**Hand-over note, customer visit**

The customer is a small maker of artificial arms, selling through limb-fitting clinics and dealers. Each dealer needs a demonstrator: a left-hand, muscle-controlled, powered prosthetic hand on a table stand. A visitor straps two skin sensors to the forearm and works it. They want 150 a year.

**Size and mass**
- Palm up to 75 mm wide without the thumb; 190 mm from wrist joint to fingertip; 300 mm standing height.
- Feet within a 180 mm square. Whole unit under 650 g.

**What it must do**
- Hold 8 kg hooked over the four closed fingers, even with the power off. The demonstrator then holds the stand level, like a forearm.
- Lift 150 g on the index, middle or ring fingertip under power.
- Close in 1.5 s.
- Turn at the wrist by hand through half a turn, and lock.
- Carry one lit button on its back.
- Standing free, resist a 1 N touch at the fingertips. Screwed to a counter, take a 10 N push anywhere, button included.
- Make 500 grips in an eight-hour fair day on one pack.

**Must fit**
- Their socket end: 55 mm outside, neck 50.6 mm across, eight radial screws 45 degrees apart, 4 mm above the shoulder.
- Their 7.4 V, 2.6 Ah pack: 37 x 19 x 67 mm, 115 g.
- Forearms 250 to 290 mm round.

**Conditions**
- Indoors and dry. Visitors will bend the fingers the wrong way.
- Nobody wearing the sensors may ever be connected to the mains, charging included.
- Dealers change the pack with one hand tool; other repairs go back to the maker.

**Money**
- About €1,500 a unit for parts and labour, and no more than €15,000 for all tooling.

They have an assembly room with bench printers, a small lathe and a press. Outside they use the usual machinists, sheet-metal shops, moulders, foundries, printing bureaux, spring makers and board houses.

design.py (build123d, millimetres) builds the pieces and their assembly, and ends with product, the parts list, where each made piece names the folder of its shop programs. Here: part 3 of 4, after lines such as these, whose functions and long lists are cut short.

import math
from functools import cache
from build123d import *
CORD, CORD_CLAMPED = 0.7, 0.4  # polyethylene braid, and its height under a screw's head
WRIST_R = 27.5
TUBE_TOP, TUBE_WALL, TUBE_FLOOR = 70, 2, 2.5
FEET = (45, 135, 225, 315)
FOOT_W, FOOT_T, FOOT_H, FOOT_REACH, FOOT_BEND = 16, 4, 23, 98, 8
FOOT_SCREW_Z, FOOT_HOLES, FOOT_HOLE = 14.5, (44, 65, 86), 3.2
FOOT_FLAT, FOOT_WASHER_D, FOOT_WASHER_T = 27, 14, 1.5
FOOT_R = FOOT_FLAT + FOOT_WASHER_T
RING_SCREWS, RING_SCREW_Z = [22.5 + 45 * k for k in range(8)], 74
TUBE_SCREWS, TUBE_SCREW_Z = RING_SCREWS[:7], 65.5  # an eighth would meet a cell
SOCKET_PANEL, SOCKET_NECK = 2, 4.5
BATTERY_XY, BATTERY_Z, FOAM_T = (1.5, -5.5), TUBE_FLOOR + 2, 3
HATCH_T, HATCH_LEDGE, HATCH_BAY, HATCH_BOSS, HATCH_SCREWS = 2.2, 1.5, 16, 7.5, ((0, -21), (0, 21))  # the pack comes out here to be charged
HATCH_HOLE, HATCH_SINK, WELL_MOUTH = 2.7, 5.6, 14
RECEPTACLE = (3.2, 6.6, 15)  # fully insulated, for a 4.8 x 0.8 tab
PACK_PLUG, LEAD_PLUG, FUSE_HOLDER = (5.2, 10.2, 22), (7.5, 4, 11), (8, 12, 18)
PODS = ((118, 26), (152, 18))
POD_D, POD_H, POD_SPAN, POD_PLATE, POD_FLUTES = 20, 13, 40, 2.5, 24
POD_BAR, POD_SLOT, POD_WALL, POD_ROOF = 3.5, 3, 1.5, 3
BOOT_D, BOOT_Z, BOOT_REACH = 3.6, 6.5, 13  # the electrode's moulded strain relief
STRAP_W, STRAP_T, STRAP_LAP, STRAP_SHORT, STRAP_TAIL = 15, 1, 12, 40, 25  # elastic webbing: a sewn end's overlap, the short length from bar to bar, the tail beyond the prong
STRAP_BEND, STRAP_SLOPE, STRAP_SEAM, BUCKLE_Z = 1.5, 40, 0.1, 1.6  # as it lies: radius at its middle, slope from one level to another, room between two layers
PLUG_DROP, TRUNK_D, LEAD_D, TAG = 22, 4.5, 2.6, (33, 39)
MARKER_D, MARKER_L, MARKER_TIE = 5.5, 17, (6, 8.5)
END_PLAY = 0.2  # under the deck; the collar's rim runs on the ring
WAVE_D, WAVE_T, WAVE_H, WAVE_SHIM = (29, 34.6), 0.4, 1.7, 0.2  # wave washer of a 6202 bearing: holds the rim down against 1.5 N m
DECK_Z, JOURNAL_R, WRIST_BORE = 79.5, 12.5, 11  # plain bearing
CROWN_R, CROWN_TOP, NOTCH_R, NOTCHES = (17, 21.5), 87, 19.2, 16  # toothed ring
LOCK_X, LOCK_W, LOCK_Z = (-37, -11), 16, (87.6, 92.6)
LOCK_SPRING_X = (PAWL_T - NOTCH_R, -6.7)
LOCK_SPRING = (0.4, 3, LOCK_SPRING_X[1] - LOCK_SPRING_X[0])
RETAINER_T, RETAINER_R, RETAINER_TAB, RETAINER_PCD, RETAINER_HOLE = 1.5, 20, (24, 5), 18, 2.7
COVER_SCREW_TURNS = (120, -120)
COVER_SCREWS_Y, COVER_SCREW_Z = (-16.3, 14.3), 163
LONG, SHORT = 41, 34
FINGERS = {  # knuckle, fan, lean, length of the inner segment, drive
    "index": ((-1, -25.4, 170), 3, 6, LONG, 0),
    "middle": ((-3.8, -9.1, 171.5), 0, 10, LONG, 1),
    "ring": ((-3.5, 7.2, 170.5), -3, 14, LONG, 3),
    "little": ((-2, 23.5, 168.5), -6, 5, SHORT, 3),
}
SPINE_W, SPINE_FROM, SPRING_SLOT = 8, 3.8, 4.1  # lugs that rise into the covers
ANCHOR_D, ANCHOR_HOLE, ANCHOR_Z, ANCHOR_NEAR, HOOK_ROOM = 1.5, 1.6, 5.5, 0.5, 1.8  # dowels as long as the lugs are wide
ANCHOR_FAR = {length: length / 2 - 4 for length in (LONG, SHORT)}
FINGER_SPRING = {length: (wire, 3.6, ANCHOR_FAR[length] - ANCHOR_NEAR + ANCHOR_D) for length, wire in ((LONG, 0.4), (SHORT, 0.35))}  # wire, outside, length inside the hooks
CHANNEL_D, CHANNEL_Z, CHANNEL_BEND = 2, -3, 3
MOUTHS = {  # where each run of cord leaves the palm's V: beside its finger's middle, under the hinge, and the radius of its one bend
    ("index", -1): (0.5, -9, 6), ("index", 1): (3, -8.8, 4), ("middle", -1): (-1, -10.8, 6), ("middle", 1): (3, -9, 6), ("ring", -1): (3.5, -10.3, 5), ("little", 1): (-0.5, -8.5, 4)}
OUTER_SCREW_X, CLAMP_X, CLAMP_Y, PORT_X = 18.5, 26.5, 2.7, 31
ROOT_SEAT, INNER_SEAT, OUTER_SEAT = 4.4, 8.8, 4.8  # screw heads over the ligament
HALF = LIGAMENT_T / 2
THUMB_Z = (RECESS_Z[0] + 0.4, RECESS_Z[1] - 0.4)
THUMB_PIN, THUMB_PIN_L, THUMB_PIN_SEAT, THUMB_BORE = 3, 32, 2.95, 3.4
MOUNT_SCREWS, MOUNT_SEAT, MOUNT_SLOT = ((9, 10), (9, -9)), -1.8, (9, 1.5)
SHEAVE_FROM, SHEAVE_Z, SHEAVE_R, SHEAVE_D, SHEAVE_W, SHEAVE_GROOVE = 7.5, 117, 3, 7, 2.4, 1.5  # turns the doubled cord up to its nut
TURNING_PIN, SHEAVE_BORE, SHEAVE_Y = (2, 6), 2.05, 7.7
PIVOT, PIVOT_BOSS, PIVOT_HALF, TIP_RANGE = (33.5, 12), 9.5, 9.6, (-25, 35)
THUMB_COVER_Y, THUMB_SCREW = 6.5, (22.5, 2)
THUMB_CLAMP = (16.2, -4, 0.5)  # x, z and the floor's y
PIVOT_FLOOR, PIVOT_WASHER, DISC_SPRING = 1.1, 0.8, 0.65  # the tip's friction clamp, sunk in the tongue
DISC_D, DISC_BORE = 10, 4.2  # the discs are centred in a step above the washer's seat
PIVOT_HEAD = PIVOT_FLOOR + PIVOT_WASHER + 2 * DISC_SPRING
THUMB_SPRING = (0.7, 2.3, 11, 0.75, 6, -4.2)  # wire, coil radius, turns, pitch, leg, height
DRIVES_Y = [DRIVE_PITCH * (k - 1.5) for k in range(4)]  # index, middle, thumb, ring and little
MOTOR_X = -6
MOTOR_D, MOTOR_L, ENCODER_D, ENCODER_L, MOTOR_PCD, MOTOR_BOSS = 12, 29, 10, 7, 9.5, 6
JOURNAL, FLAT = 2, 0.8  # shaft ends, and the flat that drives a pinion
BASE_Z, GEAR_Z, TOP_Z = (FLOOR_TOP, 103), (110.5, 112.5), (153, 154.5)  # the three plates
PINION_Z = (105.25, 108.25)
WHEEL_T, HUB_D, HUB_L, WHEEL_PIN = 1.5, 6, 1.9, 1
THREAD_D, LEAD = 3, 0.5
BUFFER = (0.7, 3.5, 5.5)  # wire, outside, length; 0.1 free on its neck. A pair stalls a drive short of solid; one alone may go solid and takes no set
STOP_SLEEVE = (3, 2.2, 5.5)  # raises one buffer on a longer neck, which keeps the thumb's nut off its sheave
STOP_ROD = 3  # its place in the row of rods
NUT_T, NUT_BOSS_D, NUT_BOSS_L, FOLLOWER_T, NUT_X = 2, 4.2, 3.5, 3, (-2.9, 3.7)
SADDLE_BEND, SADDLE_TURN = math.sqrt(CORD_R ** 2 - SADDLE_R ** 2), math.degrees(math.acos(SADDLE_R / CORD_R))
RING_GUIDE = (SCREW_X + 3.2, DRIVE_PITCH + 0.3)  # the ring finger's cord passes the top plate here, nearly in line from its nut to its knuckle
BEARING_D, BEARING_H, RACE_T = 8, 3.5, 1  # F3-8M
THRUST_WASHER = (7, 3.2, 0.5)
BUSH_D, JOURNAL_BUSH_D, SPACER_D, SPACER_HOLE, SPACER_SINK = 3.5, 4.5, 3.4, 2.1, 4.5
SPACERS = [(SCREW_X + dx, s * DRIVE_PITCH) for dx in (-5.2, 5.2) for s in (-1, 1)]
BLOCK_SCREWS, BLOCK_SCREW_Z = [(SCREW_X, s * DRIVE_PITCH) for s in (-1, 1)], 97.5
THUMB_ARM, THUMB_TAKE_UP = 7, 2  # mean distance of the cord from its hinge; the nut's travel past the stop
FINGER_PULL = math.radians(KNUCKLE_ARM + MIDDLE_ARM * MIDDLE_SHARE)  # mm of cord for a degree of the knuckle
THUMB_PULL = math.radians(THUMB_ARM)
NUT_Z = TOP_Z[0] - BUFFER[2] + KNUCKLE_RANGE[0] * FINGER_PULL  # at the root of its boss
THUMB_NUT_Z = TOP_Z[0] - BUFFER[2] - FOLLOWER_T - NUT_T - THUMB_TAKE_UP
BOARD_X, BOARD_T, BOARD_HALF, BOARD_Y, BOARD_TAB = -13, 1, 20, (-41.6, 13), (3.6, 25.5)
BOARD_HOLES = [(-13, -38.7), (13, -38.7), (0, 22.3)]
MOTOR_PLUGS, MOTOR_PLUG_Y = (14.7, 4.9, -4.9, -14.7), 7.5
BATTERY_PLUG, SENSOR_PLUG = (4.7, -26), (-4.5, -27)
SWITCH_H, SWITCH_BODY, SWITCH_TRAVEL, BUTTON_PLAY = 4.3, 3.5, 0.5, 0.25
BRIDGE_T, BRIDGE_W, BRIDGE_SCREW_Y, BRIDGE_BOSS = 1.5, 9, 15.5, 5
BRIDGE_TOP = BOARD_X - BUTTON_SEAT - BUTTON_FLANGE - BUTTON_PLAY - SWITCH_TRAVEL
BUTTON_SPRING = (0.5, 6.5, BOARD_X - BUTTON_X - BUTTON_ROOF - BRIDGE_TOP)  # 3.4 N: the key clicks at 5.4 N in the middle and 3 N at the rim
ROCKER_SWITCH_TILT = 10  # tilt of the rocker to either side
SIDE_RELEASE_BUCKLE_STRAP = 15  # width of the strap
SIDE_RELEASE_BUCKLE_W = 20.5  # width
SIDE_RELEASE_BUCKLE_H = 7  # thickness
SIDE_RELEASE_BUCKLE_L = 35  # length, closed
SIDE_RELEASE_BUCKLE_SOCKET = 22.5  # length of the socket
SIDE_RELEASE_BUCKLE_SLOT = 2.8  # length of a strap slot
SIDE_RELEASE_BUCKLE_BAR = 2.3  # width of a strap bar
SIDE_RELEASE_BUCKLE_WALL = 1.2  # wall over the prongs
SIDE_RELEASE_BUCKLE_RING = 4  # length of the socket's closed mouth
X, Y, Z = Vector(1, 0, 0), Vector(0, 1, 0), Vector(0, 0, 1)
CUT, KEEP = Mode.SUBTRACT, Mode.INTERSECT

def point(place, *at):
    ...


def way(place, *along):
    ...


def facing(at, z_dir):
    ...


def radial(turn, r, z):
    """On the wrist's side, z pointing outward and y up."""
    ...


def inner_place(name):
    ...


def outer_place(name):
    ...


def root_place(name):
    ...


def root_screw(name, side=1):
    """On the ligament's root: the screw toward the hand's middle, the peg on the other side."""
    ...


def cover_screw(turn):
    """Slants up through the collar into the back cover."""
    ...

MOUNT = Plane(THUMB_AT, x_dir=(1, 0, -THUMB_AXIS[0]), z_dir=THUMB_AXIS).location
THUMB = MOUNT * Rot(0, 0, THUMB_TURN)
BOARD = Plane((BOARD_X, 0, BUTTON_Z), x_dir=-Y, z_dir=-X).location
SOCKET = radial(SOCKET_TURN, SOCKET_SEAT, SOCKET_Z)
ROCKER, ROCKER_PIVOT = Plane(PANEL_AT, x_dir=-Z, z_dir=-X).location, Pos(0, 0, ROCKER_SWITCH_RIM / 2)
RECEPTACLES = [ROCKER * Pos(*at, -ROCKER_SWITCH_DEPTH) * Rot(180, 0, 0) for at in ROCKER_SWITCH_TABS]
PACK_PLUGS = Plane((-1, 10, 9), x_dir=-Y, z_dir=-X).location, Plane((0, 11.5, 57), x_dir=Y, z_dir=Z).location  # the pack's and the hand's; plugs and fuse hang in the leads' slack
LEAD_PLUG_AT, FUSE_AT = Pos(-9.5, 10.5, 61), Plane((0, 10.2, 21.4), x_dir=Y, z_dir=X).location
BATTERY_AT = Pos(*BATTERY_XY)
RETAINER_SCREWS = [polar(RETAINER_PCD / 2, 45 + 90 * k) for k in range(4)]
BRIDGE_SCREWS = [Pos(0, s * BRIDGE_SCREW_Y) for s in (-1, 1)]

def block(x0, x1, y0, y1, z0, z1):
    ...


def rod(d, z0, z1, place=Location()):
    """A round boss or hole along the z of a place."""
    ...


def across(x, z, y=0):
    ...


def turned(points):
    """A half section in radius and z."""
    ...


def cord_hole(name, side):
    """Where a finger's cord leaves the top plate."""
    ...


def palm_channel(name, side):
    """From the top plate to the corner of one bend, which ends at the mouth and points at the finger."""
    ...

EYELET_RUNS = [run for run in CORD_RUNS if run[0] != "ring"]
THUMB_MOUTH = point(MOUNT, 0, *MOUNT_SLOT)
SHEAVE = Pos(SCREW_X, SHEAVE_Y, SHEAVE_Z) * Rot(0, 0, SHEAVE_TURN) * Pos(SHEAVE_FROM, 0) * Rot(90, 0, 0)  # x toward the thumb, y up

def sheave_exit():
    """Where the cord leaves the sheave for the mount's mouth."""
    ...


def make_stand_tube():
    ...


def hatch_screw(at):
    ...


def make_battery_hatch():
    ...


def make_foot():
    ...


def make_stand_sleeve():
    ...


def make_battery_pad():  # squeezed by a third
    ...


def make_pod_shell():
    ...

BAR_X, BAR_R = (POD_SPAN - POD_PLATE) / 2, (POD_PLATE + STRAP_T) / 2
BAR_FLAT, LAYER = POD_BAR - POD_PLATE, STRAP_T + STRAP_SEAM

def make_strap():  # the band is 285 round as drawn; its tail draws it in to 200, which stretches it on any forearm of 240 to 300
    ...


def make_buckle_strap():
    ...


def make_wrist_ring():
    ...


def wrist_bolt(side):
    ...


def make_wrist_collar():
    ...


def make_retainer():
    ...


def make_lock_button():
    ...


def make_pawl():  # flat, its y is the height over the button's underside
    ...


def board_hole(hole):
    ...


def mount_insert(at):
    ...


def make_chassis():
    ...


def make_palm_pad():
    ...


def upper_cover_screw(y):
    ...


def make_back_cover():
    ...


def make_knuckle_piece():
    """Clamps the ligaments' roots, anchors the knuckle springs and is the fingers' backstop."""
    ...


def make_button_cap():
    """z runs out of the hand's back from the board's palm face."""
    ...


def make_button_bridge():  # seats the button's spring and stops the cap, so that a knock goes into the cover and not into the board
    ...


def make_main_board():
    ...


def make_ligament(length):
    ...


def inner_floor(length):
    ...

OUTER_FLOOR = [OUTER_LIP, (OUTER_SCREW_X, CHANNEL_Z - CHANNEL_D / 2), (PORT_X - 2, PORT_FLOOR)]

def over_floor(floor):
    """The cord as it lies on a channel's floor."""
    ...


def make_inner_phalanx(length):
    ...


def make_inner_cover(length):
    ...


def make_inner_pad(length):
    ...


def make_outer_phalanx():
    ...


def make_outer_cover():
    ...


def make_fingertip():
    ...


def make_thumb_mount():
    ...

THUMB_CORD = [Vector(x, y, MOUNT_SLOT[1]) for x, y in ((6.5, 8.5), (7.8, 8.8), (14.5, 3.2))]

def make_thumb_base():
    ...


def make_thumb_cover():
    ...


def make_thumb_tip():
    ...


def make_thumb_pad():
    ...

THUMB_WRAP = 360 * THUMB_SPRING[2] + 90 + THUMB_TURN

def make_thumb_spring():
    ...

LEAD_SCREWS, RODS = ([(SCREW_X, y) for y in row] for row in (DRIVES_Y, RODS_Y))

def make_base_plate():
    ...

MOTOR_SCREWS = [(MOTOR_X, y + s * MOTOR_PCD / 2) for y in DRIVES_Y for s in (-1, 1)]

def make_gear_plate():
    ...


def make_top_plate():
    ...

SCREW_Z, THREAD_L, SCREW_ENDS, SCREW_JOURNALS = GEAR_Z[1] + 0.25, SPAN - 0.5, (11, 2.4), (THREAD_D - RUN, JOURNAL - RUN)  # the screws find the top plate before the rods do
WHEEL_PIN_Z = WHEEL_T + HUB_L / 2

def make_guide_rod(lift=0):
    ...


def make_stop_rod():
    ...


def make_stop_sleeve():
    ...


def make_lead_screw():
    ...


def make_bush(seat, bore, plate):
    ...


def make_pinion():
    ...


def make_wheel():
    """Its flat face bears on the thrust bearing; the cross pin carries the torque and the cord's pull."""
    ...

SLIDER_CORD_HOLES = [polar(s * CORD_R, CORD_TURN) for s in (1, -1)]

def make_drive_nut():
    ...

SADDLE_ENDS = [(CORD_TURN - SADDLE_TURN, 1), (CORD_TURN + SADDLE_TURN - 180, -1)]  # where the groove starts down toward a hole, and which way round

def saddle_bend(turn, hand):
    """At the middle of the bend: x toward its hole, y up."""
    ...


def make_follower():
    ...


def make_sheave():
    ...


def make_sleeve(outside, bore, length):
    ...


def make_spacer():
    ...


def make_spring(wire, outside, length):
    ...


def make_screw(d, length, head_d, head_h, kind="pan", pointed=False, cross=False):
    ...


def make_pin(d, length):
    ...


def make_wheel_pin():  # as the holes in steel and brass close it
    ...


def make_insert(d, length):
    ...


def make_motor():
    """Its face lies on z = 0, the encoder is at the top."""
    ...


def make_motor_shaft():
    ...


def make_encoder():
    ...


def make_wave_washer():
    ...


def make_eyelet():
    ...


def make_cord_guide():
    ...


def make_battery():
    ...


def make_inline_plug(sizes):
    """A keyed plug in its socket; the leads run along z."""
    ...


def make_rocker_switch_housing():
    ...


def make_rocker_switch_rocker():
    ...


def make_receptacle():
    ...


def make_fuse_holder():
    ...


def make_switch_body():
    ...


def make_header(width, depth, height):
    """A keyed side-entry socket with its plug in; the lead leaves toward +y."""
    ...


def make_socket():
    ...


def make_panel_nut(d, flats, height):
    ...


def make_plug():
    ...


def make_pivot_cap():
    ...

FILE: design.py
def make_electrode():
    with BuildPart() as electrode:
        add([rod(POD_D - 2 * POD_WALL - 0.2, 0.8, POD_H - POD_ROOF), rod(BOOT_D, 0, BOOT_REACH, across(0, BOOT_Z)), *[block(-5, 5, y - 1.2, y + 1.2, 0, 1) for y in (-4.5, 0, 4.5)]])
    return electrode.part


def make_side_release_buckle_socket():
    deep = SIDE_RELEASE_BUCKLE_SOCKET - 1.6 * SIDE_RELEASE_BUCKLE_BAR - SIDE_RELEASE_BUCKLE_SLOT  # the pocket for the prongs
    with BuildPart() as socket:
        with BuildSketch():
            with Locations((-SIDE_RELEASE_BUCKLE_SOCKET / 2, 0)):
                RectangleRounded(SIDE_RELEASE_BUCKLE_SOCKET, SIDE_RELEASE_BUCKLE_W, 0.1 * SIDE_RELEASE_BUCKLE_W)
            for side in (-1, 1):  # bays where fingers reach the prongs
                with Locations((-SIDE_RELEASE_BUCKLE_RING - 0.45 * (deep - SIDE_RELEASE_BUCKLE_RING), side * SIDE_RELEASE_BUCKLE_W * 0.62)):
                    Ellipse(0.42 * (deep - SIDE_RELEASE_BUCKLE_RING), 0.27 * SIDE_RELEASE_BUCKLE_W, mode=Mode.SUBTRACT)
        extrude(amount=SIDE_RELEASE_BUCKLE_H)
        with BuildSketch(Plane.XZ):  # side view: thinner towards the strap
            Polygon((0, 0), (0, SIDE_RELEASE_BUCKLE_H), (-deep * 0.7, SIDE_RELEASE_BUCKLE_H), (-SIDE_RELEASE_BUCKLE_SOCKET, 0.72 * SIDE_RELEASE_BUCKLE_H), (-SIDE_RELEASE_BUCKLE_SOCKET, 0.28 * SIDE_RELEASE_BUCKLE_H), (-deep * 0.7, 0), align=None)
        extrude(amount=SIDE_RELEASE_BUCKLE_W, both=True, mode=Mode.INTERSECT)
        fillet(socket.faces().sort_by(Axis.Z)[-1].edges() + socket.faces().sort_by(Axis.Z)[0].edges(), 0.06 * SIDE_RELEASE_BUCKLE_H)
        with Locations((-deep / 2, 0, SIDE_RELEASE_BUCKLE_H / 2)):
            Box(deep, 0.84 * SIDE_RELEASE_BUCKLE_W, SIDE_RELEASE_BUCKLE_H - 2 * SIDE_RELEASE_BUCKLE_WALL, mode=Mode.SUBTRACT)
        with Locations((-SIDE_RELEASE_BUCKLE_RING - 0.43 * (deep - SIDE_RELEASE_BUCKLE_RING), 0, SIDE_RELEASE_BUCKLE_H / 2)):  # the windows at the sides
            Box(0.86 * (deep - SIDE_RELEASE_BUCKLE_RING), SIDE_RELEASE_BUCKLE_W + 1, SIDE_RELEASE_BUCKLE_H - 2 * SIDE_RELEASE_BUCKLE_WALL, mode=Mode.SUBTRACT)
        with Locations((-SIDE_RELEASE_BUCKLE_SOCKET + SIDE_RELEASE_BUCKLE_BAR + SIDE_RELEASE_BUCKLE_SLOT / 2, 0)):
            Box(SIDE_RELEASE_BUCKLE_SLOT, SIDE_RELEASE_BUCKLE_STRAP + 1, 3 * SIDE_RELEASE_BUCKLE_H, mode=Mode.SUBTRACT)
    return socket.part


def make_side_release_buckle_plug():
    tip, base = SIDE_RELEASE_BUCKLE_SOCKET - 1.6 * SIDE_RELEASE_BUCKLE_BAR - SIDE_RELEASE_BUCKLE_SLOT - 1, SIDE_RELEASE_BUCKLE_L - SIDE_RELEASE_BUCKLE_SOCKET
    arm, thick = 0.42 * SIDE_RELEASE_BUCKLE_W - 0.2, 0.09 * SIDE_RELEASE_BUCKLE_W
    with BuildPart() as plug:
        with BuildSketch(Plane.XY.offset(SIDE_RELEASE_BUCKLE_WALL + 0.2)):
            for side in (-1, 1):  # prongs, each with a shoulder behind the socket's mouth
                with BuildLine():
                    Polyline((1, side * (arm - thick)), (1, side * arm), (-SIDE_RELEASE_BUCKLE_RING - 0.2, side * arm), (-SIDE_RELEASE_BUCKLE_RING - 0.2, side * SIDE_RELEASE_BUCKLE_W / 2))
                    Spline((-SIDE_RELEASE_BUCKLE_RING - 0.2, side * SIDE_RELEASE_BUCKLE_W / 2), (-0.5 * (SIDE_RELEASE_BUCKLE_RING + tip), side * 0.47 * SIDE_RELEASE_BUCKLE_W), (-tip, side * 0.24 * SIDE_RELEASE_BUCKLE_W))
                    Polyline((-tip, side * 0.24 * SIDE_RELEASE_BUCKLE_W), (-tip, side * 0.17 * SIDE_RELEASE_BUCKLE_W), (-0.5 * (SIDE_RELEASE_BUCKLE_RING + tip), side * (arm - thick)), (1, side * (arm - thick)))
                make_face()
            with Locations((1 - tip * 0.42, 0)):
                Rectangle(tip * 0.84, 0.12 * SIDE_RELEASE_BUCKLE_W)  # the guide between them
        extrude(amount=SIDE_RELEASE_BUCKLE_H - 2 * SIDE_RELEASE_BUCKLE_WALL - 0.4)
        with BuildSketch(Plane.XZ):  # side view of the half that stays outside
            Polygon((0.1, 0), (0.1, SIDE_RELEASE_BUCKLE_H), (0.2 * base, SIDE_RELEASE_BUCKLE_H), (base, 0.7 * SIDE_RELEASE_BUCKLE_H), (base, 0.3 * SIDE_RELEASE_BUCKLE_H), (0.2 * base, 0), align=None)
        extrude(amount=SIDE_RELEASE_BUCKLE_W / 2, both=True)
        fillet(plug.edges().group_by(Axis.X)[-1].filter_by(Axis.Z), 0.1 * SIDE_RELEASE_BUCKLE_W)
        with Locations(*[(base - SIDE_RELEASE_BUCKLE_BAR - SIDE_RELEASE_BUCKLE_SLOT / 2 - k * (SIDE_RELEASE_BUCKLE_BAR + SIDE_RELEASE_BUCKLE_SLOT), 0) for k in (0, 1)]):
            Box(SIDE_RELEASE_BUCKLE_SLOT, SIDE_RELEASE_BUCKLE_STRAP + 1, 3 * SIDE_RELEASE_BUCKLE_H, mode=Mode.SUBTRACT)
    return plug.part


def make_splitter():
    with BuildPart() as splitter:
        revolve(turned([(TRUNK_D / 2, -6), (TRUNK_D / 2 + 0.4, -6), (TRUNK_D / 2 + 0.8, -4.5), (TRUNK_D / 2 + 0.8, 1, 0.4), (TRUNK_D / 2, 1)]), Axis.Z)
    return splitter.part


def make_tag():
    with BuildPart() as tag:
        add([rod(LEAD_D + 0.7, 0, TAG[0]), block(0, TAG[1], -0.15, 0.15, 0, TAG[0])])
        add(rod(LEAD_D + 0.1, -1, TAG[0] + 1), mode=CUT)
    return tag.part


def make_marker():
    with BuildPart() as marker:
        add([rod(MARKER_D, 0, MARKER_L), rod(MARKER_D + 2, *MARKER_TIE), block(0, MARKER_D + 1.5, -2, 2, *MARKER_TIE)])
        add(rod(LEAD_D + 0.1, 0, MARKER_L), mode=CUT)
    return marker.part


# Where the copies stand

DRIVES = ("index", "middle", "thumb", "ring")
ON_FLOOR = [Pos(*at, LAYER) * Rot(0, 0, 90) for at in PODS]
BUCKLE_AT = Pos(BAR_X + STRAP_SHORT + SIDE_RELEASE_BUCKLE_SOCKET, 0, BUCKLE_Z - LAYER)
PIVOT_AT = THUMB * across(*PIVOT)
PLUG_AT = SOCKET * Pos(0, 0, SOCKET_NECK)
TAG_FROM, TAG_WAY = Vector(49, 59, 18), Vector(14, 20, 22).normalized()
LEAD_FORK = facing((38, 49, 15), (4, 7, -4))
MARKER_AT = Plane((92, 55, 4), x_dir=Z, z_dir=(1, -4, 0)).location
SPRING_X = ANCHOR_NEAR - ANCHOR_D / 2
RETAINER_Z = DECK_Z - END_PLAY - RETAINER_T


def slider_place(k):
    """The fingers' nuts and followers are turned over: they pull toward the wrist."""
    return Pos(*LEAD_SCREWS[k], THUMB_NUT_Z) if DRIVES[k] == "thumb" else Pos(*LEAD_SCREWS[k], NUT_Z) * Rot(180, 0, 0)


def slider_range(k):
    """From buffer to buffer."""
    if DRIVES[k] == "thumb":
        return [GEAR_Z[1] + BUFFER[2] + STOP_SLEEVE[2] - THUMB_NUT_Z, THUMB_TAKE_UP]
    return [GEAR_Z[1] + BUFFER[2] + NUT_T + FOLLOWER_T - NUT_Z, TOP_Z[0] - BUFFER[2] - NUT_Z]


def thrust(k, z=0.0):
    """From the plate toward which the cord pulls a screw: bearing, wheel, washer."""
    return (Pos(*LEAD_SCREWS[k], BASE_Z[1]) if DRIVES[k] == "thumb" else Pos(*LEAD_SCREWS[k], GEAR_Z[0]) * Rot(180, 0, 0)) * Pos(0, 0, z)

def anchors(name):
    length = FINGERS[name][3]
    return [inner_place(name) * across(x, ANCHOR_Z, -SPINE_W / 2) for x in (ANCHOR_NEAR, ANCHOR_FAR[length], length - ANCHOR_FAR[length], length - ANCHOR_NEAR)]


def finger_springs(name):
    """Each starts behind the pin by its hinge."""
    return [inner_place(name) * facing((SPRING_X, 0, ANCHOR_Z), X), inner_place(name) * facing((FINGERS[name][3] - SPRING_X, 0, ANCHOR_Z), -X)]


def copies(name, *numbers):
    return [f"{name}-{n}" for n in numbers]


def every(name, count):
    return copies(name, *range(1, count + 1))


def inner_copy(kind, n):
    return f"Little {kind}-1" if n == 4 else f"{'Finger' if kind == 'ligament' else 'Inner'} {kind}-{n}"


def spring_copies(n):
    return every("Little spring", 2) if n == 4 else copies("Finger spring", 2 * n - 1, 2 * n)


def put(names, come=None, travel=30, **more):
    return {"put": [names] if isinstance(names, str) else names, **({"from": come, "travel": travel} if come is not None else {}), **more}


def hinge(name, on, moves, place, axis, **more):
    return {"name": name, "type": "hinge", "on": on, "moves": moves, "at": place.position, "axis": way(place, axis), **more}


def cable(d, finish, *through):
    return {"d": d, "finish": finish, "through": [[body, Vector(at), Vector(along).normalized()] for body, at, along in through]}


def led(place, at, along, body="stand"):
    return body, point(place, at), way(place, along)


def slider_run(k, side):
    """From the follower's saddle through the nut."""
    place, end = slider_place(k), max(side, 0)
    bend = place * Pos(0, 0, NUT_T) * saddle_bend(*SADDLE_ENDS[end])
    return [led(bend, Y * SADDLE_BEND, X, f"{DRIVES[k]} follower"), led(bend, X * SADDLE_BEND, -Y, f"{DRIVES[k]} follower"), led(place, (*SLIDER_CORD_HOLES[end], 0), -Z, f"{DRIVES[k]} nut")]


def along_channel(place, points, body):
    return [led(place, at, points[min(n + 1, len(points) - 1)] - points[max(n - 1, 0)], body) for n, at in enumerate(points)]


def taut(*runs):
    """Joins the ways through neighbouring segments by straight spans."""
    for near, far in zip(runs, runs[1:]):
        span = far[0][1] - near[-1][1]
        near[-1], far[0] = (*near[-1][:2], span), (*far[0][:2], span)
    return [at for run in runs for at in run]


def cord_run(name, side):
    """To the port in the fingertip; there the cord goes in a figure of eight under the two clamp screws and ends in a stopper knot."""
    k, length = FINGERS[name][4], FINGERS[name][3]
    aside = Pos(0, side * 0.4 if k < 2 else 0)
    (start, knee, mouth), outer = palm_channel(name, side), outer_place(name) * aside
    rise, slider = (knee - start).normalized(), slider_run(k, side)
    plate = [("palm", start, rise)] if name == "ring" else [("palm", start - Z, Z), ("palm", start + rise * 1.2 + Z * 0.5, rise)]
    palm = [*plate, ("palm", knee - rise * (mouth - knee).length * 0.6, rise), ("palm", mouth, mouth - knee)]
    inner = [at + Y * MOUTHS[name, side][0] * (length - at.X) / (2 * length) for at in over_floor(inner_floor(length))]
    return [*taut(slider, palm, along_channel(inner_place(name) * aside, inner, f"{name} inner"), along_channel(outer, over_floor(OUTER_FLOOR), f"{name} outer")),
            led(outer, (PORT_X - 1.6, 0, CHANNEL_Z + 0.2), X + Z * 0.5, f"{name} outer"), led(outer, (PORT_X, 0, -0.6), Z, f"{name} outer"), led(outer, (CLAMP_X + 1, side * 0.6, HALF + 0.2), -X, f"{name} outer")]


def thumb_run(side):
    """Under the sheave and through the mount to the thumb's clamp screw, with a stopper knot behind it."""
    aside, rise = Pos(0, 0, side * CORD / 2), THUMB_MOUTH - sheave_exit()
    return [*slider_run(DRIVES.index("thumb"), side), *[led(SHEAVE * aside * Rot(0, 0, turn), X * -SHEAVE_R, -Y, "palm") for turn in (10, 65)], ("palm", sheave_exit() + way(SHEAVE, Z) * side * CORD / 2, rise),
            led(MOUNT * aside, (0, *MOUNT_SLOT), (3, -1.5, 0.5), "palm"), *along_channel(THUMB * aside, THUMB_CORD, "thumb base"),
            led(THUMB, (THUMB_CLAMP[0] + side * 1.3, THUMB_CLAMP[2] + CORD_CLAMPED, THUMB_CLAMP[1] + 1.5), -Z, "thumb base")]


def tendon(down, up):
    """One cord, from a digit round the follower and back, so that both runs pull alike."""
    return cable(CORD, "black plastic", *[(body, at, -along) for body, at, along in reversed(down)], *up)


def supply_leads(finish, side):
    """Pack, its plug, fuse and main switch (both in the red core, side -1), the hand's plug, board. Red is on the flat side of both XT30s, their plus. The loops let the plugs come out of the tube's two ends."""
    (pack, hand), end, y, fuse = PACK_PLUGS, PACK_PLUG[2] / 2, 2.5 * side, Z * FUSE_HOLDER[2] / 2
    plugged, crimp = point(pack, 0, -y, -end), Z * RECEPTACLE[2]
    fused = [cable(1.3, finish, led(pack, (0, -y, end), Z), ("stand", (-16.3, 11, 17), Z), led(FUSE_AT, -fuse, Z)),
             cable(1.3, finish, led(FUSE_AT, fuse, Z), ("stand", (13.5, 13, 25.7), Z), led(RECEPTACLES[1], crimp, -Z))]
    red = [led(RECEPTACLES[0], crimp, Z), ("stand", (10.5, 19.5, 31), (0, 1, -3)), ("stand", (7, 22, 18), (-1, 0, -4)), ("stand", (1, 23, 12.5), -X), ("stand", (-4, 22, 19), Z)]
    black = [led(pack, (0, -y, end), Z), ("stand", (-15.5, 14, 6.5), Y), ("stand", (-10, 19, 8), (3, 0.5, 2)), ("stand", (1, 20.3, 19), (1, 0, 2))]
    return [cable(1.3, finish, ("stand", plugged + Vector(5, -7), Y), ("stand", plugged, -X)), *fused * (side < 0),
            cable(1.3, finish, *(red if side < 0 else black), ("stand", (y, 20.5, 35), Z), ("stand", (y, 16, 41), (0, -3, 1)), led(hand, (0, -y, -end), Z)),
            cable(1.3, finish, led(hand, (0, -y, end), Z), ("stand", (0.5 + side, 4.5, 74), (0, -3, 1)), ("stand", (0.5 + side, -1.6, 80), Z), ("palm", (1, side - 1.6, 88), Z),
                  ("palm", (-8, side - 2.4, 97.5), -X), ("palm", (BOARD_X - 2.2, side - BATTERY_PLUG[0], 102.5), Z), led(BOARD, (BATTERY_PLUG[0] - side, BATTERY_PLUG[1] - 4.5, BOARD_T + 1), Y, "palm"))]


def motor_lead(k):
    top, socket = GEAR_Z[1] + MOTOR_L + ENCODER_L, point(BOARD, MOTOR_PLUGS[k], MOTOR_PLUG_Y + 3.1, BOARD_T + 1.5)
    start = Vector(MOTOR_X - 2.5, DRIVES_Y[k] * 0.85, top)
    return cable(0.9, "grey plastic", ("palm", start, Z), ("palm", ((start.X + socket.X) / 2, (start.Y + socket.Y) / 2, top + 4.8), -X), ("palm", socket, -Z))


def finger_steps(name, n):
    inner, outer = inner_place(name), outer_place(name)
    pins = copies("Anchor pin", 4 * n - 2, 4 * n - 1, 4 * n)
    return [
        {"group": f"{name} tip", "steps": [put(f"Outer phalanx-{n}"), put(f"Fingertip-{n}", way(outer, 0.2, 0, -1), 15), put(pins[2], way(inner, Y), 15), put(copies("Clamp screw", 2 * n - 1, 2 * n), way(outer, Z), 15)]},
        {"group": f"{name} finger", "steps": [put(inner_copy("phalanx", n)), put(inner_copy("pad", n), way(inner, -Z), 15), put(pins[:2], way(inner, Y), 15), put(inner_copy("ligament", n), way(inner, Z), 20),
                                              put(f"@{name} tip", path=[way(outer, -Z) * 1, way(outer, X) * 30])]},
        put(f"@{name} finger", way(root_place(name), Z), 50)]


def drive_steps(n):
    out = way(thrust(n - 1), Z)
    return [
        {"group": f"motor {n}", "steps": [put([f"Motor-{n}", f"Motor shaft-{n}", f"Encoder-{n}"]), put(f"Pinion-{n}", -Z, 10)]},
        put(f"@motor {n}", Z, 50), put(copies("Motor screw", 2 * n - 1, 2 * n), -Z, 12),
        {"group": f"screw {n}", "steps": [put(f"Lead screw-{n}"), put(f"Wheel-{n}", -Z, 12), put(f"Wheel pin-{n}", X, 12),
                                          *[put(names, side, 60 if side.Z > 0 else 12) for names, side in (([f"Bearing outer-{n}", f"Bearing inner-{n}"], -out), (f"Thrust washer-{n}", out))]]},
        put(f"@screw {n}", -Z, 55)]


if __name__ == "__main__":
    foot, foot_washer, foot_screw, insert_m3, insert_m2 = make_foot(), make_sleeve(FOOT_WASHER_D, 3.2, FOOT_WASHER_T), make_screw(3, 10, 5.6, 2.4), make_insert(3, 4), make_insert(2, 4)
    ring_screw, short_screw, long_screw = make_screw(2.2, 8, 4.4, 0, "sunk"), make_screw(2.2, 6.5, 4.2, 1.8, pointed=True), make_screw(2.2, 9.5, 4.2, 1.8, pointed=True)
    tube_screw, clamp_screw, collar_screw = make_screw(2.2, 7, 4.4, 0, "sunk"), make_screw(1.9, 4.5, 3.6, 1.6, pointed=True), make_screw(1.9, 9.5, 3.6, 1.6, pointed=True)
    m2x6, m2x8, m2x12, motor_screw = make_screw(2, 6, 4, 1.6), make_screw(2, 8, 4, 1.6), make_screw(2, 12, 3.8, 2, "cap"), make_screw(1.6, 4, 3, 1.6, "cap")
    blunt_screw = make_screw(2.2, 6, 4.2, 1.8)  # it ends over the cord's channel, so it has no point
    phalanx, cover, pad, ligament = make_inner_phalanx(LONG), make_inner_cover(LONG), make_inner_pad(LONG), make_ligament(LONG)
    outer_phalanx, outer_cover, fingertip, anchor, finger_spring = make_outer_phalanx(), make_outer_cover(), make_fingertip(), make_pin(ANCHOR_D, SPINE_W), make_spring(*FINGER_SPRING[LONG])
    motor, encoder, motor_shaft = make_motor(), make_encoder(), make_motor_shaft()
    pinion, wheel, lead_screw, nut, follower = make_pinion(), make_wheel(), make_lead_screw(), make_drive_nut(), make_follower()
    guide_rod, buffer, spacer, thrust_washer, wheel_pin = make_guide_rod(), make_spring(*BUFFER), make_spacer(), make_sleeve(*THRUST_WASHER), make_wheel_pin()
    bush, journal_bush, eyelet, pack_plug = make_bush(BUSH_D, JOURNAL, TOP_Z), make_bush(JOURNAL_BUSH_D, THREAD_D, GEAR_Z), make_eyelet(), make_inline_plug(PACK_PLUG)
    spacer_screw, bridge_screw, retainer_screw, retainer_insert = make_screw(2, 5, 4.48, 0, "flush"), make_screw(2.2, 5, 4.4, 0, "sunk"), make_screw(2.5, 6, 5, 2.1), make_insert(2.5, 4)
    bearing_outer, bearing_inner = make_sleeve(BEARING_D, THREAD_D + 0.2, RACE_T), make_sleeve(BEARING_D - 0.2, THREAD_D, BEARING_H - RACE_T)  # housing washer; shaft washer with the balls
    motor_header, pod, electrode, strap = make_header(8, 4.2, 2.9), make_pod_shell(), make_electrode(), make_strap()
    buckle, buckle_plug, buckle_strap = make_side_release_buckle_socket(), make_side_release_buckle_plug(), make_buckle_strap()
    receptacle, flush_screw = make_receptacle(), make_screw(2.5, 6, HATCH_SINK, 0, "flush", cross=True)
    long_fingers = [inner_place(name) for name in FINGERS if name != "little"]
    little = inner_place("little")

    assembly = Compound(children=[
        make_stand_tube(),  # Stand tube-1
        *[Rot(0, 0, turn) * foot for turn in FEET],  # Foot
        *[radial(turn, FOOT_FLAT, FOOT_SCREW_Z) * insert_m3 for turn in FEET],  # Foot insert
        *[radial(turn, FOOT_FLAT, FOOT_SCREW_Z) * foot_washer for turn in FEET],  # Foot washer
        *[radial(turn, FOOT_R + FOOT_T, FOOT_SCREW_Z) * foot_screw for turn in FEET],  # Foot screw
        make_battery_hatch(),  # Battery hatch-1
        *[hatch_screw(at) * Pos(0, 0, -HATCH_T) * retainer_insert for at in HATCH_SCREWS],  # Hatch insert
        *[hatch_screw(at) * flush_screw for at in HATCH_SCREWS],  # Hatch screw
        BATTERY_AT * Pos(0, 0, TUBE_FLOOR) * make_battery_pad(),  # Battery pad-1
        BATTERY_AT * Pos(0, 0, BATTERY_Z) * make_battery(),  # Battery-1
        *[place * pack_plug for place in PACK_PLUGS],  # Pack plug
        LEAD_PLUG_AT * make_inline_plug(LEAD_PLUG),  # Lead plug-1
        ROCKER * make_rocker_switch_housing(),  # Main switch-1
        ROCKER * ROCKER_PIVOT * Rot(0, 2 * ROCKER_SWITCH_TILT, 0) * ROCKER_PIVOT.inverse() * make_rocker_switch_rocker(),  # Main rocker-1
        *[place * receptacle for place in RECEPTACLES],  # Switch receptacle
        FUSE_AT * make_fuse_holder(),  # Pack fuse-1
        SOCKET * make_socket(),  # Sensor socket-1
        SOCKET * Pos(0, 0, SOCKET_PANEL) * make_panel_nut(6, 8, 1.8),  # Socket nut-1
        PLUG_AT * make_plug(),  # Sensor plug-1
        Plane(TAG_FROM, x_dir=TAG_WAY.cross(Vector(-1, 9, -7)).reverse(), z_dir=TAG_WAY).location * make_tag(),  # Lead tag-1
        LEAD_FORK * make_splitter(),  # Lead ferrule-1
        MARKER_AT * make_marker(),  # Lead marker-1
        *[place * pod for place in ON_FLOOR],  # Pod shell
        *[place * electrode for place in ON_FLOOR],  # Electrode
        *[place * Pos(0, 0, -LAYER) * strap for place in ON_FLOOR],  # Strap
        *[place * Pos(0, 0, -LAYER) * buckle_strap for place in ON_FLOOR],  # Buckle strap
        *[place * BUCKLE_AT * buckle for place in ON_FLOOR],  # Buckle
        *[place * BUCKLE_AT * buckle_plug for place in ON_FLOOR],  # Buckle prong
        make_stand_sleeve(),  # Stand sleeve-1
        *[radial(turn, WRIST_R, TUBE_SCREW_Z) * tube_screw for turn in TUBE_SCREWS],  # Tube screw
        make_wrist_ring(),  # Wrist ring-1
        *[radial(turn, WRIST_R, RING_SCREW_Z) * ring_screw for turn in RING_SCREWS],  # Ring screw
        make_wrist_collar(),  # Wrist collar-1
        Pos(0, 0, RETAINER_Z) * make_retainer(),  # Retainer-1
        *[facing((*at, RETAINER_Z), -Z) * retainer_screw for at in RETAINER_SCREWS],  # Retainer screw
        *[facing((*at, RETAINER_Z + RETAINER_T), -Z) * retainer_insert for at in RETAINER_SCREWS],  # Retainer insert
        Pos(0, 0, RETAINER_Z + RETAINER_T) * make_wave_washer(),  # Wave washer-1
        Pos(0, 0, RETAINER_Z + RETAINER_T + WAVE_H) * make_sleeve(*WAVE_D[::-1], WAVE_SHIM),  # Wrist shim-1
        make_lock_button(),  # Lock button-1
        radial(0, -NOTCH_R, LOCK_Z[0]) * make_pawl(),  # Pawl-1
        facing((LOCK_SPRING_X[0], 0, sum(LOCK_Z) / 2), X) * make_spring(*LOCK_SPRING),  # Lock spring-1
        *[wrist_bolt(side) * Pos(0, 0, -8.5) * insert_m2 for side in (-1, 1)],  # Wrist insert
        *[wrist_bolt(side) * m2x12 for side in (-1, 1)],  # Wrist bolt
        make_chassis(),  # Chassis-1
        make_palm_pad(),  # Palm pad-1
        make_knuckle_piece(),  # Knuckle piece-1
        *[root_screw(name) * Pos(0, 0, ROOT_SEAT) * long_screw for name in FINGERS],  # Knuckle screw
        make_back_cover(),  # Back cover-1
        *[upper_cover_screw(y) * short_screw for y in COVER_SCREWS_Y],  # Back screw
        *[cover_screw(turn) * collar_screw for turn in COVER_SCREW_TURNS],  # Collar screw
        BOARD * make_button_cap(),  # Button cap-1
        BOARD * Pos(0, 0, BRIDGE_TOP) * make_spring(*BUTTON_SPRING),  # Button spring-1
        BOARD * Pos(0, 0, BRIDGE_TOP - BRIDGE_T) * make_button_bridge(),  # Button bridge-1
        *[BOARD * at * facing((0, 0, BRIDGE_TOP - 2 * BRIDGE_T), -Z) * bridge_screw for at in BRIDGE_SCREWS],  # Bridge screw
        BOARD * make_main_board(),  # Main board-1
        *[board_hole(hole) * Pos(0, 0, BOARD_T) * short_screw for hole in BOARD_HOLES],  # Board screw
        BOARD * Pos(0, 0, BOARD_T) * make_switch_body(),  # Switch body-1
        BOARD * Pos(0, 0, BOARD_T + SWITCH_H - 1.6) * make_pin(3.5, 1.6),  # Switch button-1
        *[BOARD * Pos(x, MOTOR_PLUG_Y, BOARD_T) * motor_header for x in MOTOR_PLUGS],  # Motor connector
        BOARD * Pos(*BATTERY_PLUG, BOARD_T) * Rot(0, 0, 180) * make_header(8, 7, 2),  # Battery connector-1
        BOARD * Pos(*SENSOR_PLUG, BOARD_T) * Rot(0, 0, 180) * make_header(6, 4.2, 2.9),  # Sensor connector-1
        Pos(0, 0, BASE_Z[0]) * make_base_plate(),  # Base plate-1
        Pos(0, 0, GEAR_Z[0]) * make_gear_plate(),  # Gear plate-1
        Pos(0, 0, TOP_Z[0]) * make_top_plate(),  # Top plate-1
        *[Pos(cord_hole(*run)) * eyelet for run in EYELET_RUNS],  # Cord eyelet
        Pos(*RING_GUIDE, TOP_Z[1]) * make_cord_guide(),  # Cord guide-1
        *[Pos(*at, BASE_Z[1]) * spacer for at in SPACERS],  # Spacer
        *[facing((*at, z), out) * spacer_screw for z, out in ((BASE_Z[0], -Z), (GEAR_Z[1], Z)) for at in SPACERS],  # Spacer screw
        *[facing((*at, BLOCK_SCREW_Z), -Z) * m2x6 for at in BLOCK_SCREWS],  # Block screw
        *[Pos(*at, GEAR_Z[1]) * guide_rod for k, at in enumerate(RODS) if k != STOP_ROD],  # Guide rod
        Pos(*RODS[STOP_ROD], GEAR_Z[1]) * make_stop_rod(),  # Stop rod-1
        *[Pos(*at, z + lift * (k == STOP_ROD)) * buffer for z, lift in ((GEAR_Z[1], STOP_SLEEVE[2]), (TOP_Z[0] - BUFFER[2], 0)) for k, at in enumerate(RODS)],  # Buffer spring
        Pos(*RODS[STOP_ROD], GEAR_Z[1]) * make_stop_sleeve(),  # Stop sleeve-1
        *[Pos(MOTOR_X, y, GEAR_Z[1]) * motor for y in DRIVES_Y],  # Motor
        *[Pos(MOTOR_X, y, GEAR_Z[1]) * encoder for y in DRIVES_Y],  # Encoder
        *[Pos(MOTOR_X, y, PINION_Z[0]) * motor_shaft for y in DRIVES_Y],  # Motor shaft
        *[facing((*at, GEAR_Z[0]), -Z) * motor_screw for at in MOTOR_SCREWS],  # Motor screw
        *[Pos(MOTOR_X, y, PINION_Z[0]) * pinion for y in DRIVES_Y],  # Pinion
        *[thrust(k, BEARING_H) * wheel for k in range(4)],  # Wheel
        *[thrust(k, BEARING_H) * facing((-HUB_D / 2, 0, WHEEL_PIN_Z), X) * wheel_pin for k in range(4)],  # Wheel pin
        *[thrust(k, GEAR_Z[0] - BASE_Z[1] - THRUST_WASHER[2]) * thrust_washer for k in range(4)],  # Thrust washer
        *[thrust(k) * bearing_outer for k in range(4)],  # Bearing outer
        *[thrust(k, RACE_T) * bearing_inner for k in range(4)],  # Bearing inner
        *[facing((*at, TOP_Z[1]), -Z) * bush for at in LEAD_SCREWS],  # Bush
        *[facing((*at, GEAR_Z[1]), -Z) * journal_bush for at in LEAD_SCREWS],  # Journal bush
        *[Pos(*at, SCREW_Z) * lead_screw for at in LEAD_SCREWS],  # Lead screw
        *[slider_place(k) * nut for k in range(4)],  # Drive nut
        *[slider_place(k) * Pos(0, 0, NUT_T) * follower for k in range(4)],  # Follower
        *[place * ligament for place in long_fingers],  # Finger ligament
        *[place * phalanx for place in long_fingers],  # Inner phalanx
        *[place * cover for place in long_fingers],  # Inner cover
        *[place * pad for place in long_fingers],  # Inner pad
        little * make_ligament(SHORT),  # Little ligament-1
        little * make_inner_phalanx(SHORT),  # Little phalanx-1
        little * make_inner_cover(SHORT),  # Little cover-1
        little * make_inner_pad(SHORT),  # Little pad-1
        *[outer_place(name) * outer_phalanx for name in FINGERS],  # Outer phalanx
        *[outer_place(name) * outer_cover for name in FINGERS],  # Outer cover
        *[outer_place(name) * fingertip for name in FINGERS],  # Fingertip
        *[inner_place(name) * Pos(FINGERS[name][3] / 2, 0, INNER_SEAT) * short_screw for name in FINGERS],  # Inner screw
        *[outer_place(name) * Pos(OUTER_SCREW_X, 0, OUTER_SEAT) * blunt_screw for name in FINGERS],  # Outer screw
        *[outer_place(name) * Pos(CLAMP_X, s * CLAMP_Y, HALF - 0.2 + CORD_CLAMPED) * clamp_screw for name in FINGERS for s in (-1, 1)],  # Clamp screw
        *[place * anchor for name in FINGERS for place in anchors(name)],  # Anchor pin
        *[place * finger_spring for name in FINGERS if name != "little" for place in finger_springs(name)],  # Finger spring
        *[place * make_spring(*FINGER_SPRING[SHORT]) for place in finger_springs("little")],  # Little spring
        MOUNT * make_thumb_mount(),  # Thumb mount-1
        *[mount_insert(at) * insert_m2 for at in MOUNT_SCREWS],  # Mount insert
        *[MOUNT * facing((MOUNT_SEAT, *at), X) * m2x8 for at in MOUNT_SCREWS],  # Mount screw
        SHEAVE * Pos(0, 0, -TURNING_PIN[1] / 2) * make_pin(*TURNING_PIN),  # Turning pin-1
        SHEAVE * Pos(0, 0, -SHEAVE_W / 2) * make_sheave(),  # Sheave-1
        MOUNT * Pos(0, 0, (sum(THUMB_Z) - THUMB_PIN_L) / 2) * make_pin(THUMB_PIN, THUMB_PIN_L),  # Thumb pin-1
        THUMB * Pos(0, 0, THUMB_SPRING[5]) * make_thumb_spring(),  # Thumb spring-1
        THUMB * make_thumb_base(),  # Thumb base-1
        THUMB * across(*THUMB_CLAMP) * Pos(0, 0, CORD_CLAMPED) * clamp_screw,  # Thumb clamp screw-1
        THUMB * make_thumb_cover(),  # Thumb cover-1
        THUMB * across(*THUMB_SCREW, THUMB_COVER_Y + 1.5) * short_screw,  # Thumb cover screw-1
        THUMB * make_thumb_tip(),  # Thumb tip-1
        THUMB * make_thumb_pad(),  # Thumb pad-1
        PIVOT_AT * Pos(0, 0, PIVOT_HEAD) * make_screw(3, 12, 5.5, 3, "cap"),  # Pivot screw-1
        PIVOT_AT * Pos(0, 0, -PIVOT_HALF) * Rot(180, 0, 0) * insert_m3,  # Pivot insert-1
        PIVOT_AT * Pos(0, 0, PIVOT_FLOOR) * make_sleeve(9, 3.2, PIVOT_WASHER),  # Pivot washer-1
        *[PIVOT_AT * Pos(0, 0, PIVOT_HEAD - k * DISC_SPRING) * make_sleeve(DISC_D, DISC_BORE, DISC_SPRING) for k in (2, 1)],  # Disc spring
        PIVOT_AT * Pos(0, 0, PIVOT_HALF) * make_pivot_cap(),  # Pivot cap-1
    ])

    def made(material, finish, *names, **more):
        return {name: {"folder": name.lower().replace(" ", "_"), "material": material, "finish": finish, **more} for name in names}

    def bought(what, *names, **more):
        return {name: {"bought": what, **more} for name in names}

    def thread(male, d, pitch, start, end):
        return {"male": male, "d": d, "pitch": pitch, "from": start, "to": end}

    NYLON_BLACK, PAD_GREY = "#26282b plastic", "#33373a rubber"
    MOTOR_NAME = "coreless DC motor 12 x 29 with incremental encoder, 7.4 V, 7200 rpm unloaded, 4 mN m at 0.42 A, stall 8.7 mN m at 0.9 A"
    BEARING_NAME, SWITCH_NAME, SOCKET_NAME = "thrust ball bearing F3-8M 3 x 8 x 3.5, grooved, 590 N static", "function key: tact switch with a soft key, 6 mm square, 4.3 high, 1.6 N at 0.25 of its 0.5 travel", "jack socket 3.5 mm, four poles, panel"
    ROCKER_NAME, BUCKLE_NAME = "rectangular rocker switch 21 x 15, cut-out 19.2 x 13, 1-pole, 6 A", "side-release buckle 15 mm, acetal, black"
    fingers = list(zip(FINGERS, range(1, 5)))
    drives = list(zip(DRIVES, range(1, 5)))
    driven = {name: "thumb" if name == "thumb" else f"{name} knuckle" for name in DRIVES}
    NUT_FORCE, NUT_PEAK, NUT_SPEED = 30, 49, 20  # N, N, mm/s: from 4 mN m, 6.45 mN m at the 0.67 A limit, and 7200 rpm unloaded; gears 90%, greased screw 23%
    CORD_FRICTION = 0.15
    # With the hand open, where a knuckle is weakest: the share of the nut's force in the cord, its wrap in degrees up to the knuckle, and its arm in mm. The little finger takes the rest of the ring's nut.
    tendons = {"index": (1, 85, 7), "middle": (1, 25, 7.2), "thumb": (1, 60, THUMB_ARM), "ring": (0.52, 40, 8.1)}
    lever = {name: share * math.exp(-CORD_FRICTION * math.radians(wrap)) * arm / 1000 for name, (share, wrap, arm) in tendons.items()}
    pull = {name: THUMB_PULL if name == "thumb" else -FINGER_PULL for name in DRIVES}
    rods = [*every("Guide rod", 5), "Stop rod-1"]
    lead_fork = LEAD_FORK.position
    spring_top = THUMB_SPRING[5] + THUMB_SPRING[3] * THUMB_WRAP / 360

    def grip(index, middle, ring, thumb, seconds=1.0):
        return {"move": {"index knuckle": index, "middle knuckle": middle, "ring knuckle": ring, "thumb": thumb, "wrist": 0}, "seconds": seconds}

    product = {
        "name": "Myoelectric tendon hand on a demonstration stand",
        "yearly": 150,
        "pieces": {
            **made("PA12", NYLON_BLACK, "Stand tube", "Battery hatch", "Stand sleeve", "Pod shell", "Wrist ring", "Wrist collar", "Lock button", "Chassis", "Knuckle piece", "Back cover", "Inner phalanx", "Inner cover",
                   "Little phalanx", "Little cover", "Outer phalanx", "Outer cover", "Thumb mount", "Thumb base", "Thumb cover", "Thumb tip", "Button bridge"),
            **made("PETG", "#8fa9b8 plastic", "Foot"),
            **made("resin", "white plastic", "Button cap"),
            **made("rubber", PAD_GREY, "Palm pad", "Inner pad", "Little pad", "Fingertip", "Thumb pad"),  # urethane rubber, pressed in single aluminium moulds
            **made("TPU", "black rubber", "Finger ligament", "Little ligament", flexible=True),
            **made("foam", "black foam", "Battery pad"),
            **made("fabric", "black fabric", "Strap", "Buckle strap"),
            **made("stainless steel 304", "stainless steel", "Retainer", "Pawl", "Lock spring", "Finger spring", "Little spring", "Buffer spring", "Button spring", "Stop sleeve"),
            **made("stainless spring steel 301", "stainless steel", "Thumb spring"),
            **made("stainless steel 303", "stainless steel", "Pinion", "Spacer"),
            **made("stainless steel 304", "stainless steel", "Guide rod", "Stop rod", set=True),
            **made("stainless steel 304", "stainless steel", "Lead screw", threads=[thread(True, THREAD_D, LEAD, [0, 0, 0], [0, 0, THREAD_L])]),
            **made("phosphor bronze", "bronze", "Drive nut", threads=[thread(False, THREAD_D, LEAD, [0, 0, -NUT_BOSS_L], [0, 0, NUT_T])]),  # screws, rods, gears and bearings run in PTFE grease
            **made("phosphor bronze", "bronze", "Bush", "Journal bush", "Sheave"),
            **made("brass C360", "brass", "Wheel", "Follower"),
            **made("aluminium 6061-T6", "aluminium", "Base plate", "Gear plate", "Top plate"),
            **made("FR4", "green", "Main board"),
            # Every metric screw is set with thread locker.
            **bought("ISO7045 M3x10", "Foot screw"),
            **bought("ISO7045 M2x6", "Block screw"),
            **bought("ISO7045 M2x8", "Mount screw", finish="blackened steel"),
            **bought("ISO10642 M2x5", "Spacer screw"),
            **bought("countersunk screw M2.5 x 6, cross recess Z1, ISO 7046", "Hatch screw", material="steel", finish="blackened steel", grams=0.3, threads=[thread(True, 2.5, 0.45, [0, 0, -1.55], [0, 0, -6])]),  # one screwdriver turns these and the feet's wood screws
            **bought("ISO7045 M2.5x6", "Retainer screw"),
            **bought("ISO4762 M2x12", "Wrist bolt", finish="blackened steel"),
            **bought("ISO4762 M1.6x4", "Motor screw"),
            **bought("ISO4762 M3x12", "Pivot screw", finish="stainless steel"),
            **bought("TAPPING 2.2x6.5", "Back screw", "Board screw", "Inner screw", "Thumb cover screw", finish="blackened steel"),
            **bought("pan-head thread-forming screw for plastics 2.2 x 6, blunt end", "Outer screw", material="steel", finish="blackened steel", grams=0.28, threads=[thread(True, 2.2, -0.98, [0, 0, 0], [0, 0, -6])]),
            **bought("TAPPING 2.2x9.5", "Knuckle screw"),
            **bought("TAPPING 1.9x4.5", "Clamp screw", "Thumb clamp screw"),
            **bought("TAPPING 1.9x9.5", "Collar screw", finish="blackened steel"),
            **{name: {"bought": f"countersunk thread-forming screw for plastics 2.2 x {length}", "material": "stainless steel", "finish": "stainless steel", "grams": grams, "threads": [thread(True, 2.2, -0.98, [0, 0, -1.5], [0, 0, -length])]}
               for name, length, grams in (("Ring screw", 8, 0.2), ("Tube screw", 7, 0.18), ("Bridge screw", 5, 0.14))},
            **bought("INSERT M2.5x4", "Retainer insert", "Hatch insert"),
            **bought("INSERT M3x4", "Foot insert"),
            **bought("INSERT M3x4", "Pivot insert", finish="blackened steel"),
            **bought("INSERT M2x4", "Wrist insert", "Mount insert", finish="blackened steel"),
            **bought("ISO2338 1.5x8", "Anchor pin"),
            **bought("slotted spring pin 1 x 6, ISO 8752, 0.7 kN", "Wheel pin", material="spring steel", finish="blackened steel", grams=0.02),

            **bought("wave spring washer for bearing 6202, 34.6 x 29 x 0.4, 60 N", "Wave washer", material="spring steel", finish="bright steel", grams=0.878, flexible=True),
            **bought("shim ring for bearing 6202, 34.6 x 29 x 0.2", "Wrist shim", material="steel", finish="bright steel", grams=0.44),
            **bought("ISO2338 3x32", "Thumb pin"),
            **bought("ISO2338 2x6", "Turning pin"),
            **bought("disc spring 10 x 4.2 x 0.6, 0.85 high when free, 530 N at 0.65", "Disc spring", material="spring steel", finish="blackened steel", grams=0.3),
            **bought("large washer M3, 3.2 x 9 x 0.8, ISO 7093", "Pivot washer", material="stainless steel", finish="stainless steel", grams=0.35),
            **bought("ribbed hole cap 5.8 mm", "Pivot cap", material="HDPE", finish=NYLON_BLACK, grams=0.1),
            **bought("ceramic thread eyelet 0.9 x 1.8 x 2.3, flanged, with a polished trumpet bore", "Cord eyelet", material="ceramic", finish="white", grams=0.025),
            **bought("ceramic thread eyelet 1.4 x 3 x 1.9, flanged, its bore rounded and polished from both ends", "Cord guide", material="ceramic", finish="white", grams=0.04),
            **bought("plastic washer M3, 3.2 x 14 x 1.5, nylon", "Foot washer", material="PA6", finish="#d6d29a plastic", grams=0.25),
            **bought("plastic washer M3, 3.2 x 7 x 0.5, PTFE", "Thrust washer", material="PTFE", finish="white plastic", grams=0.03),
            **bought(MOTOR_NAME, "Motor", material="steel", finish="zinc steel", grams=15, threads=[thread(False, 1.6, 0.35, [0, s * MOTOR_PCD / 2, 0], [0, s * MOTOR_PCD / 2, 3]) for s in (-1, 1)]),
            **bought(MOTOR_NAME, "Motor shaft", material="steel", finish="steel", grams=0.8),
            **bought(MOTOR_NAME, "Encoder", material="PA6", finish="black plastic", grams=1.5),
            **bought(BEARING_NAME, "Bearing outer", material="steel", finish="steel", grams=0.17),
            **bought(BEARING_NAME, "Bearing inner", material="steel", finish="steel", grams=0.07),
            **bought(SWITCH_NAME, "Switch body", material="PA6", finish="black plastic", grams=0.25),
            **bought(SWITCH_NAME, "Switch button", material="POM", finish="grey plastic", grams=0.025),
            **bought("JST SH connector, 6 pins, side entry, 1 A, with plug", "Motor connector", material="PA6", finish="white plastic", grams=0.15),
            **bought("JST SH connector, 4 pins, side entry, 1 A, with plug", "Sensor connector", material="PA6", finish="white plastic", grams=0.1),
            **bought("Molex Pico-Lock 2.0 connector, 2 pins, side entry, 6.5 A, with plug", "Battery connector", material="PA6", finish="black plastic", grams=0.25),
            **bought("lithium-ion battery pack 2S, 7.4 V, 2.6 Ah, with protection board, balancer and thermistor", "Battery", material="PVC", finish="blue plastic", grams=115),
            **bought("XT30 plug and socket, mated, keyed, 15 A", "Pack plug", material="PA6", finish="yellow plastic", grams=2),
            **bought("Molex PicoBlade wire-to-wire plug and socket, 4 pins, mated, keyed, 1 A", "Lead plug", material="PA6", finish="white plastic", grams=0.2),
            **bought(ROCKER_NAME, "Main switch", material="PA66", finish="black plastic", grams=2.8),
            **bought(ROCKER_NAME, "Main rocker", material="PA66", finish="black plastic", grams=0.9),
            **bought("push-on receptacle 4.8 x 0.8, fully insulated, crimped, 7 A", "Switch receptacle", material="PA66", finish="red plastic", grams=0.5),
            **bought("in-line fuse holder with a low-profile mini blade fuse, 3 A, 58 V", "Pack fuse", material="PVC", finish="black plastic", grams=2.5),
            **bought("rubber ferrule for a 4.5 mm cable's fork", "Lead ferrule", material="PVC", finish="dark grey plastic", grams=0.1),
            **bought(SOCKET_NAME, "Sensor socket", material="PA6", finish="black plastic", grams=1.2, threads=[thread(True, 6, 0.5, [0, 0, 0], [0, 0, SOCKET_NECK])]),
            **bought("panel nut M6 x 0.5", "Socket nut", material="brass", finish="blackened steel", grams=0.4, threads=[thread(False, 6, 0.5, [0, 0, 0], [0, 0, 1.8])]),
            **bought("right-angle jack plug 3.5 mm, four poles", "Sensor plug", material="PVC", finish="black plastic", grams=5),
            **bought("cable marker sleeve with its tie, nylon", "Lead marker", material="PA66", finish="white plastic", grams=0.4),
            **bought("flag label for cables, vinyl", "Lead tag", material="PVC", finish="white plastic", grams=0.4),
            **bought("surface EMG electrode with amplifier and moulded-on lead, 3.3 V, 3.5 mA", "Electrode", material="ABS", finish="dark grey plastic", grams=3),
            **bought(BUCKLE_NAME, "Buckle", material="POM", finish="black plastic", grams=1.3),
            **bought(BUCKLE_NAME, "Buckle prong", material="POM", finish="black plastic", grams=1.1),
        },
        "bodies": {
            "stand": [],
            "palm": [*[f"{name}-1" for name in ("Wrist collar", "Retainer", "Lock spring", "Chassis", "Palm pad", "Knuckle piece", "Back cover", "Main board", "Switch body", "Battery connector", "Sensor connector",
                                                 "Base plate", "Gear plate", "Top plate", "Thumb mount", "Thumb pin", "Thumb spring", "Turning pin", "Button spring", "Button bridge", "Wave washer", "Cord guide", "Stop rod", "Stop sleeve")],
                     *[copy for name, count in (("Retainer screw", 4), ("Retainer insert", 4), ("Wrist insert", 2), ("Wrist bolt", 2), ("Knuckle screw", 4), ("Back screw", 2), ("Collar screw", 2), ("Board screw", 3), ("Motor connector", 4),
                                                ("Spacer", 4), ("Spacer screw", 8), ("Block screw", 2), ("Guide rod", 5), ("Buffer spring", 12), ("Motor", 4), ("Encoder", 4), ("Motor screw", 8),
                                                ("Bearing outer", 4), ("Bush", 4), ("Thrust washer", 4), ("Mount insert", 2), ("Mount screw", 2), ("Cord eyelet", 5), ("Journal bush", 4), ("Bridge screw", 2)) for copy in every(name, count)],
                     *copies("Anchor pin", 1, 5, 9, 13)],
            "lock": ["Lock button-1", "Pawl-1"],
            "button": ["Button cap-1"],
            "key": ["Switch button-1"],
            "rocker": ["Main rocker-1"],
            "sheave": ["Sheave-1"],
            **{f"{name} inner": [*[inner_copy(kind, n) for kind in ("phalanx", "cover", "pad", "ligament")], f"Inner screw-{n}", *copies("Anchor pin", 4 * n - 2, 4 * n - 1), *spring_copies(n)] for name, n in fingers},
            **{f"{name} outer": [f"Outer phalanx-{n}", f"Outer cover-{n}", f"Fingertip-{n}", f"Outer screw-{n}", f"Anchor pin-{4 * n}", *copies("Clamp screw", 2 * n - 1, 2 * n)] for name, n in fingers},
            "thumb base": ["Thumb base-1", "Thumb cover-1", "Thumb cover screw-1", "Thumb clamp screw-1", "Pivot washer-1"],
            "thumb end": ["Thumb tip-1", "Thumb pad-1", "Pivot screw-1", "Pivot insert-1", "Pivot cap-1", *every("Disc spring", 2)],
            **{f"{name} rotor": [f"Motor shaft-{n}", f"Pinion-{n}"] for name, n in drives},
            **{f"{name} screw": [f"Lead screw-{n}", f"Wheel-{n}", f"Wheel pin-{n}", f"Bearing inner-{n}"] for name, n in drives},
            **{f"{name} nut": [f"Drive nut-{n}"] for name, n in drives},
            **{f"{name} follower": [f"Follower-{n}"] for name, n in drives},
        },
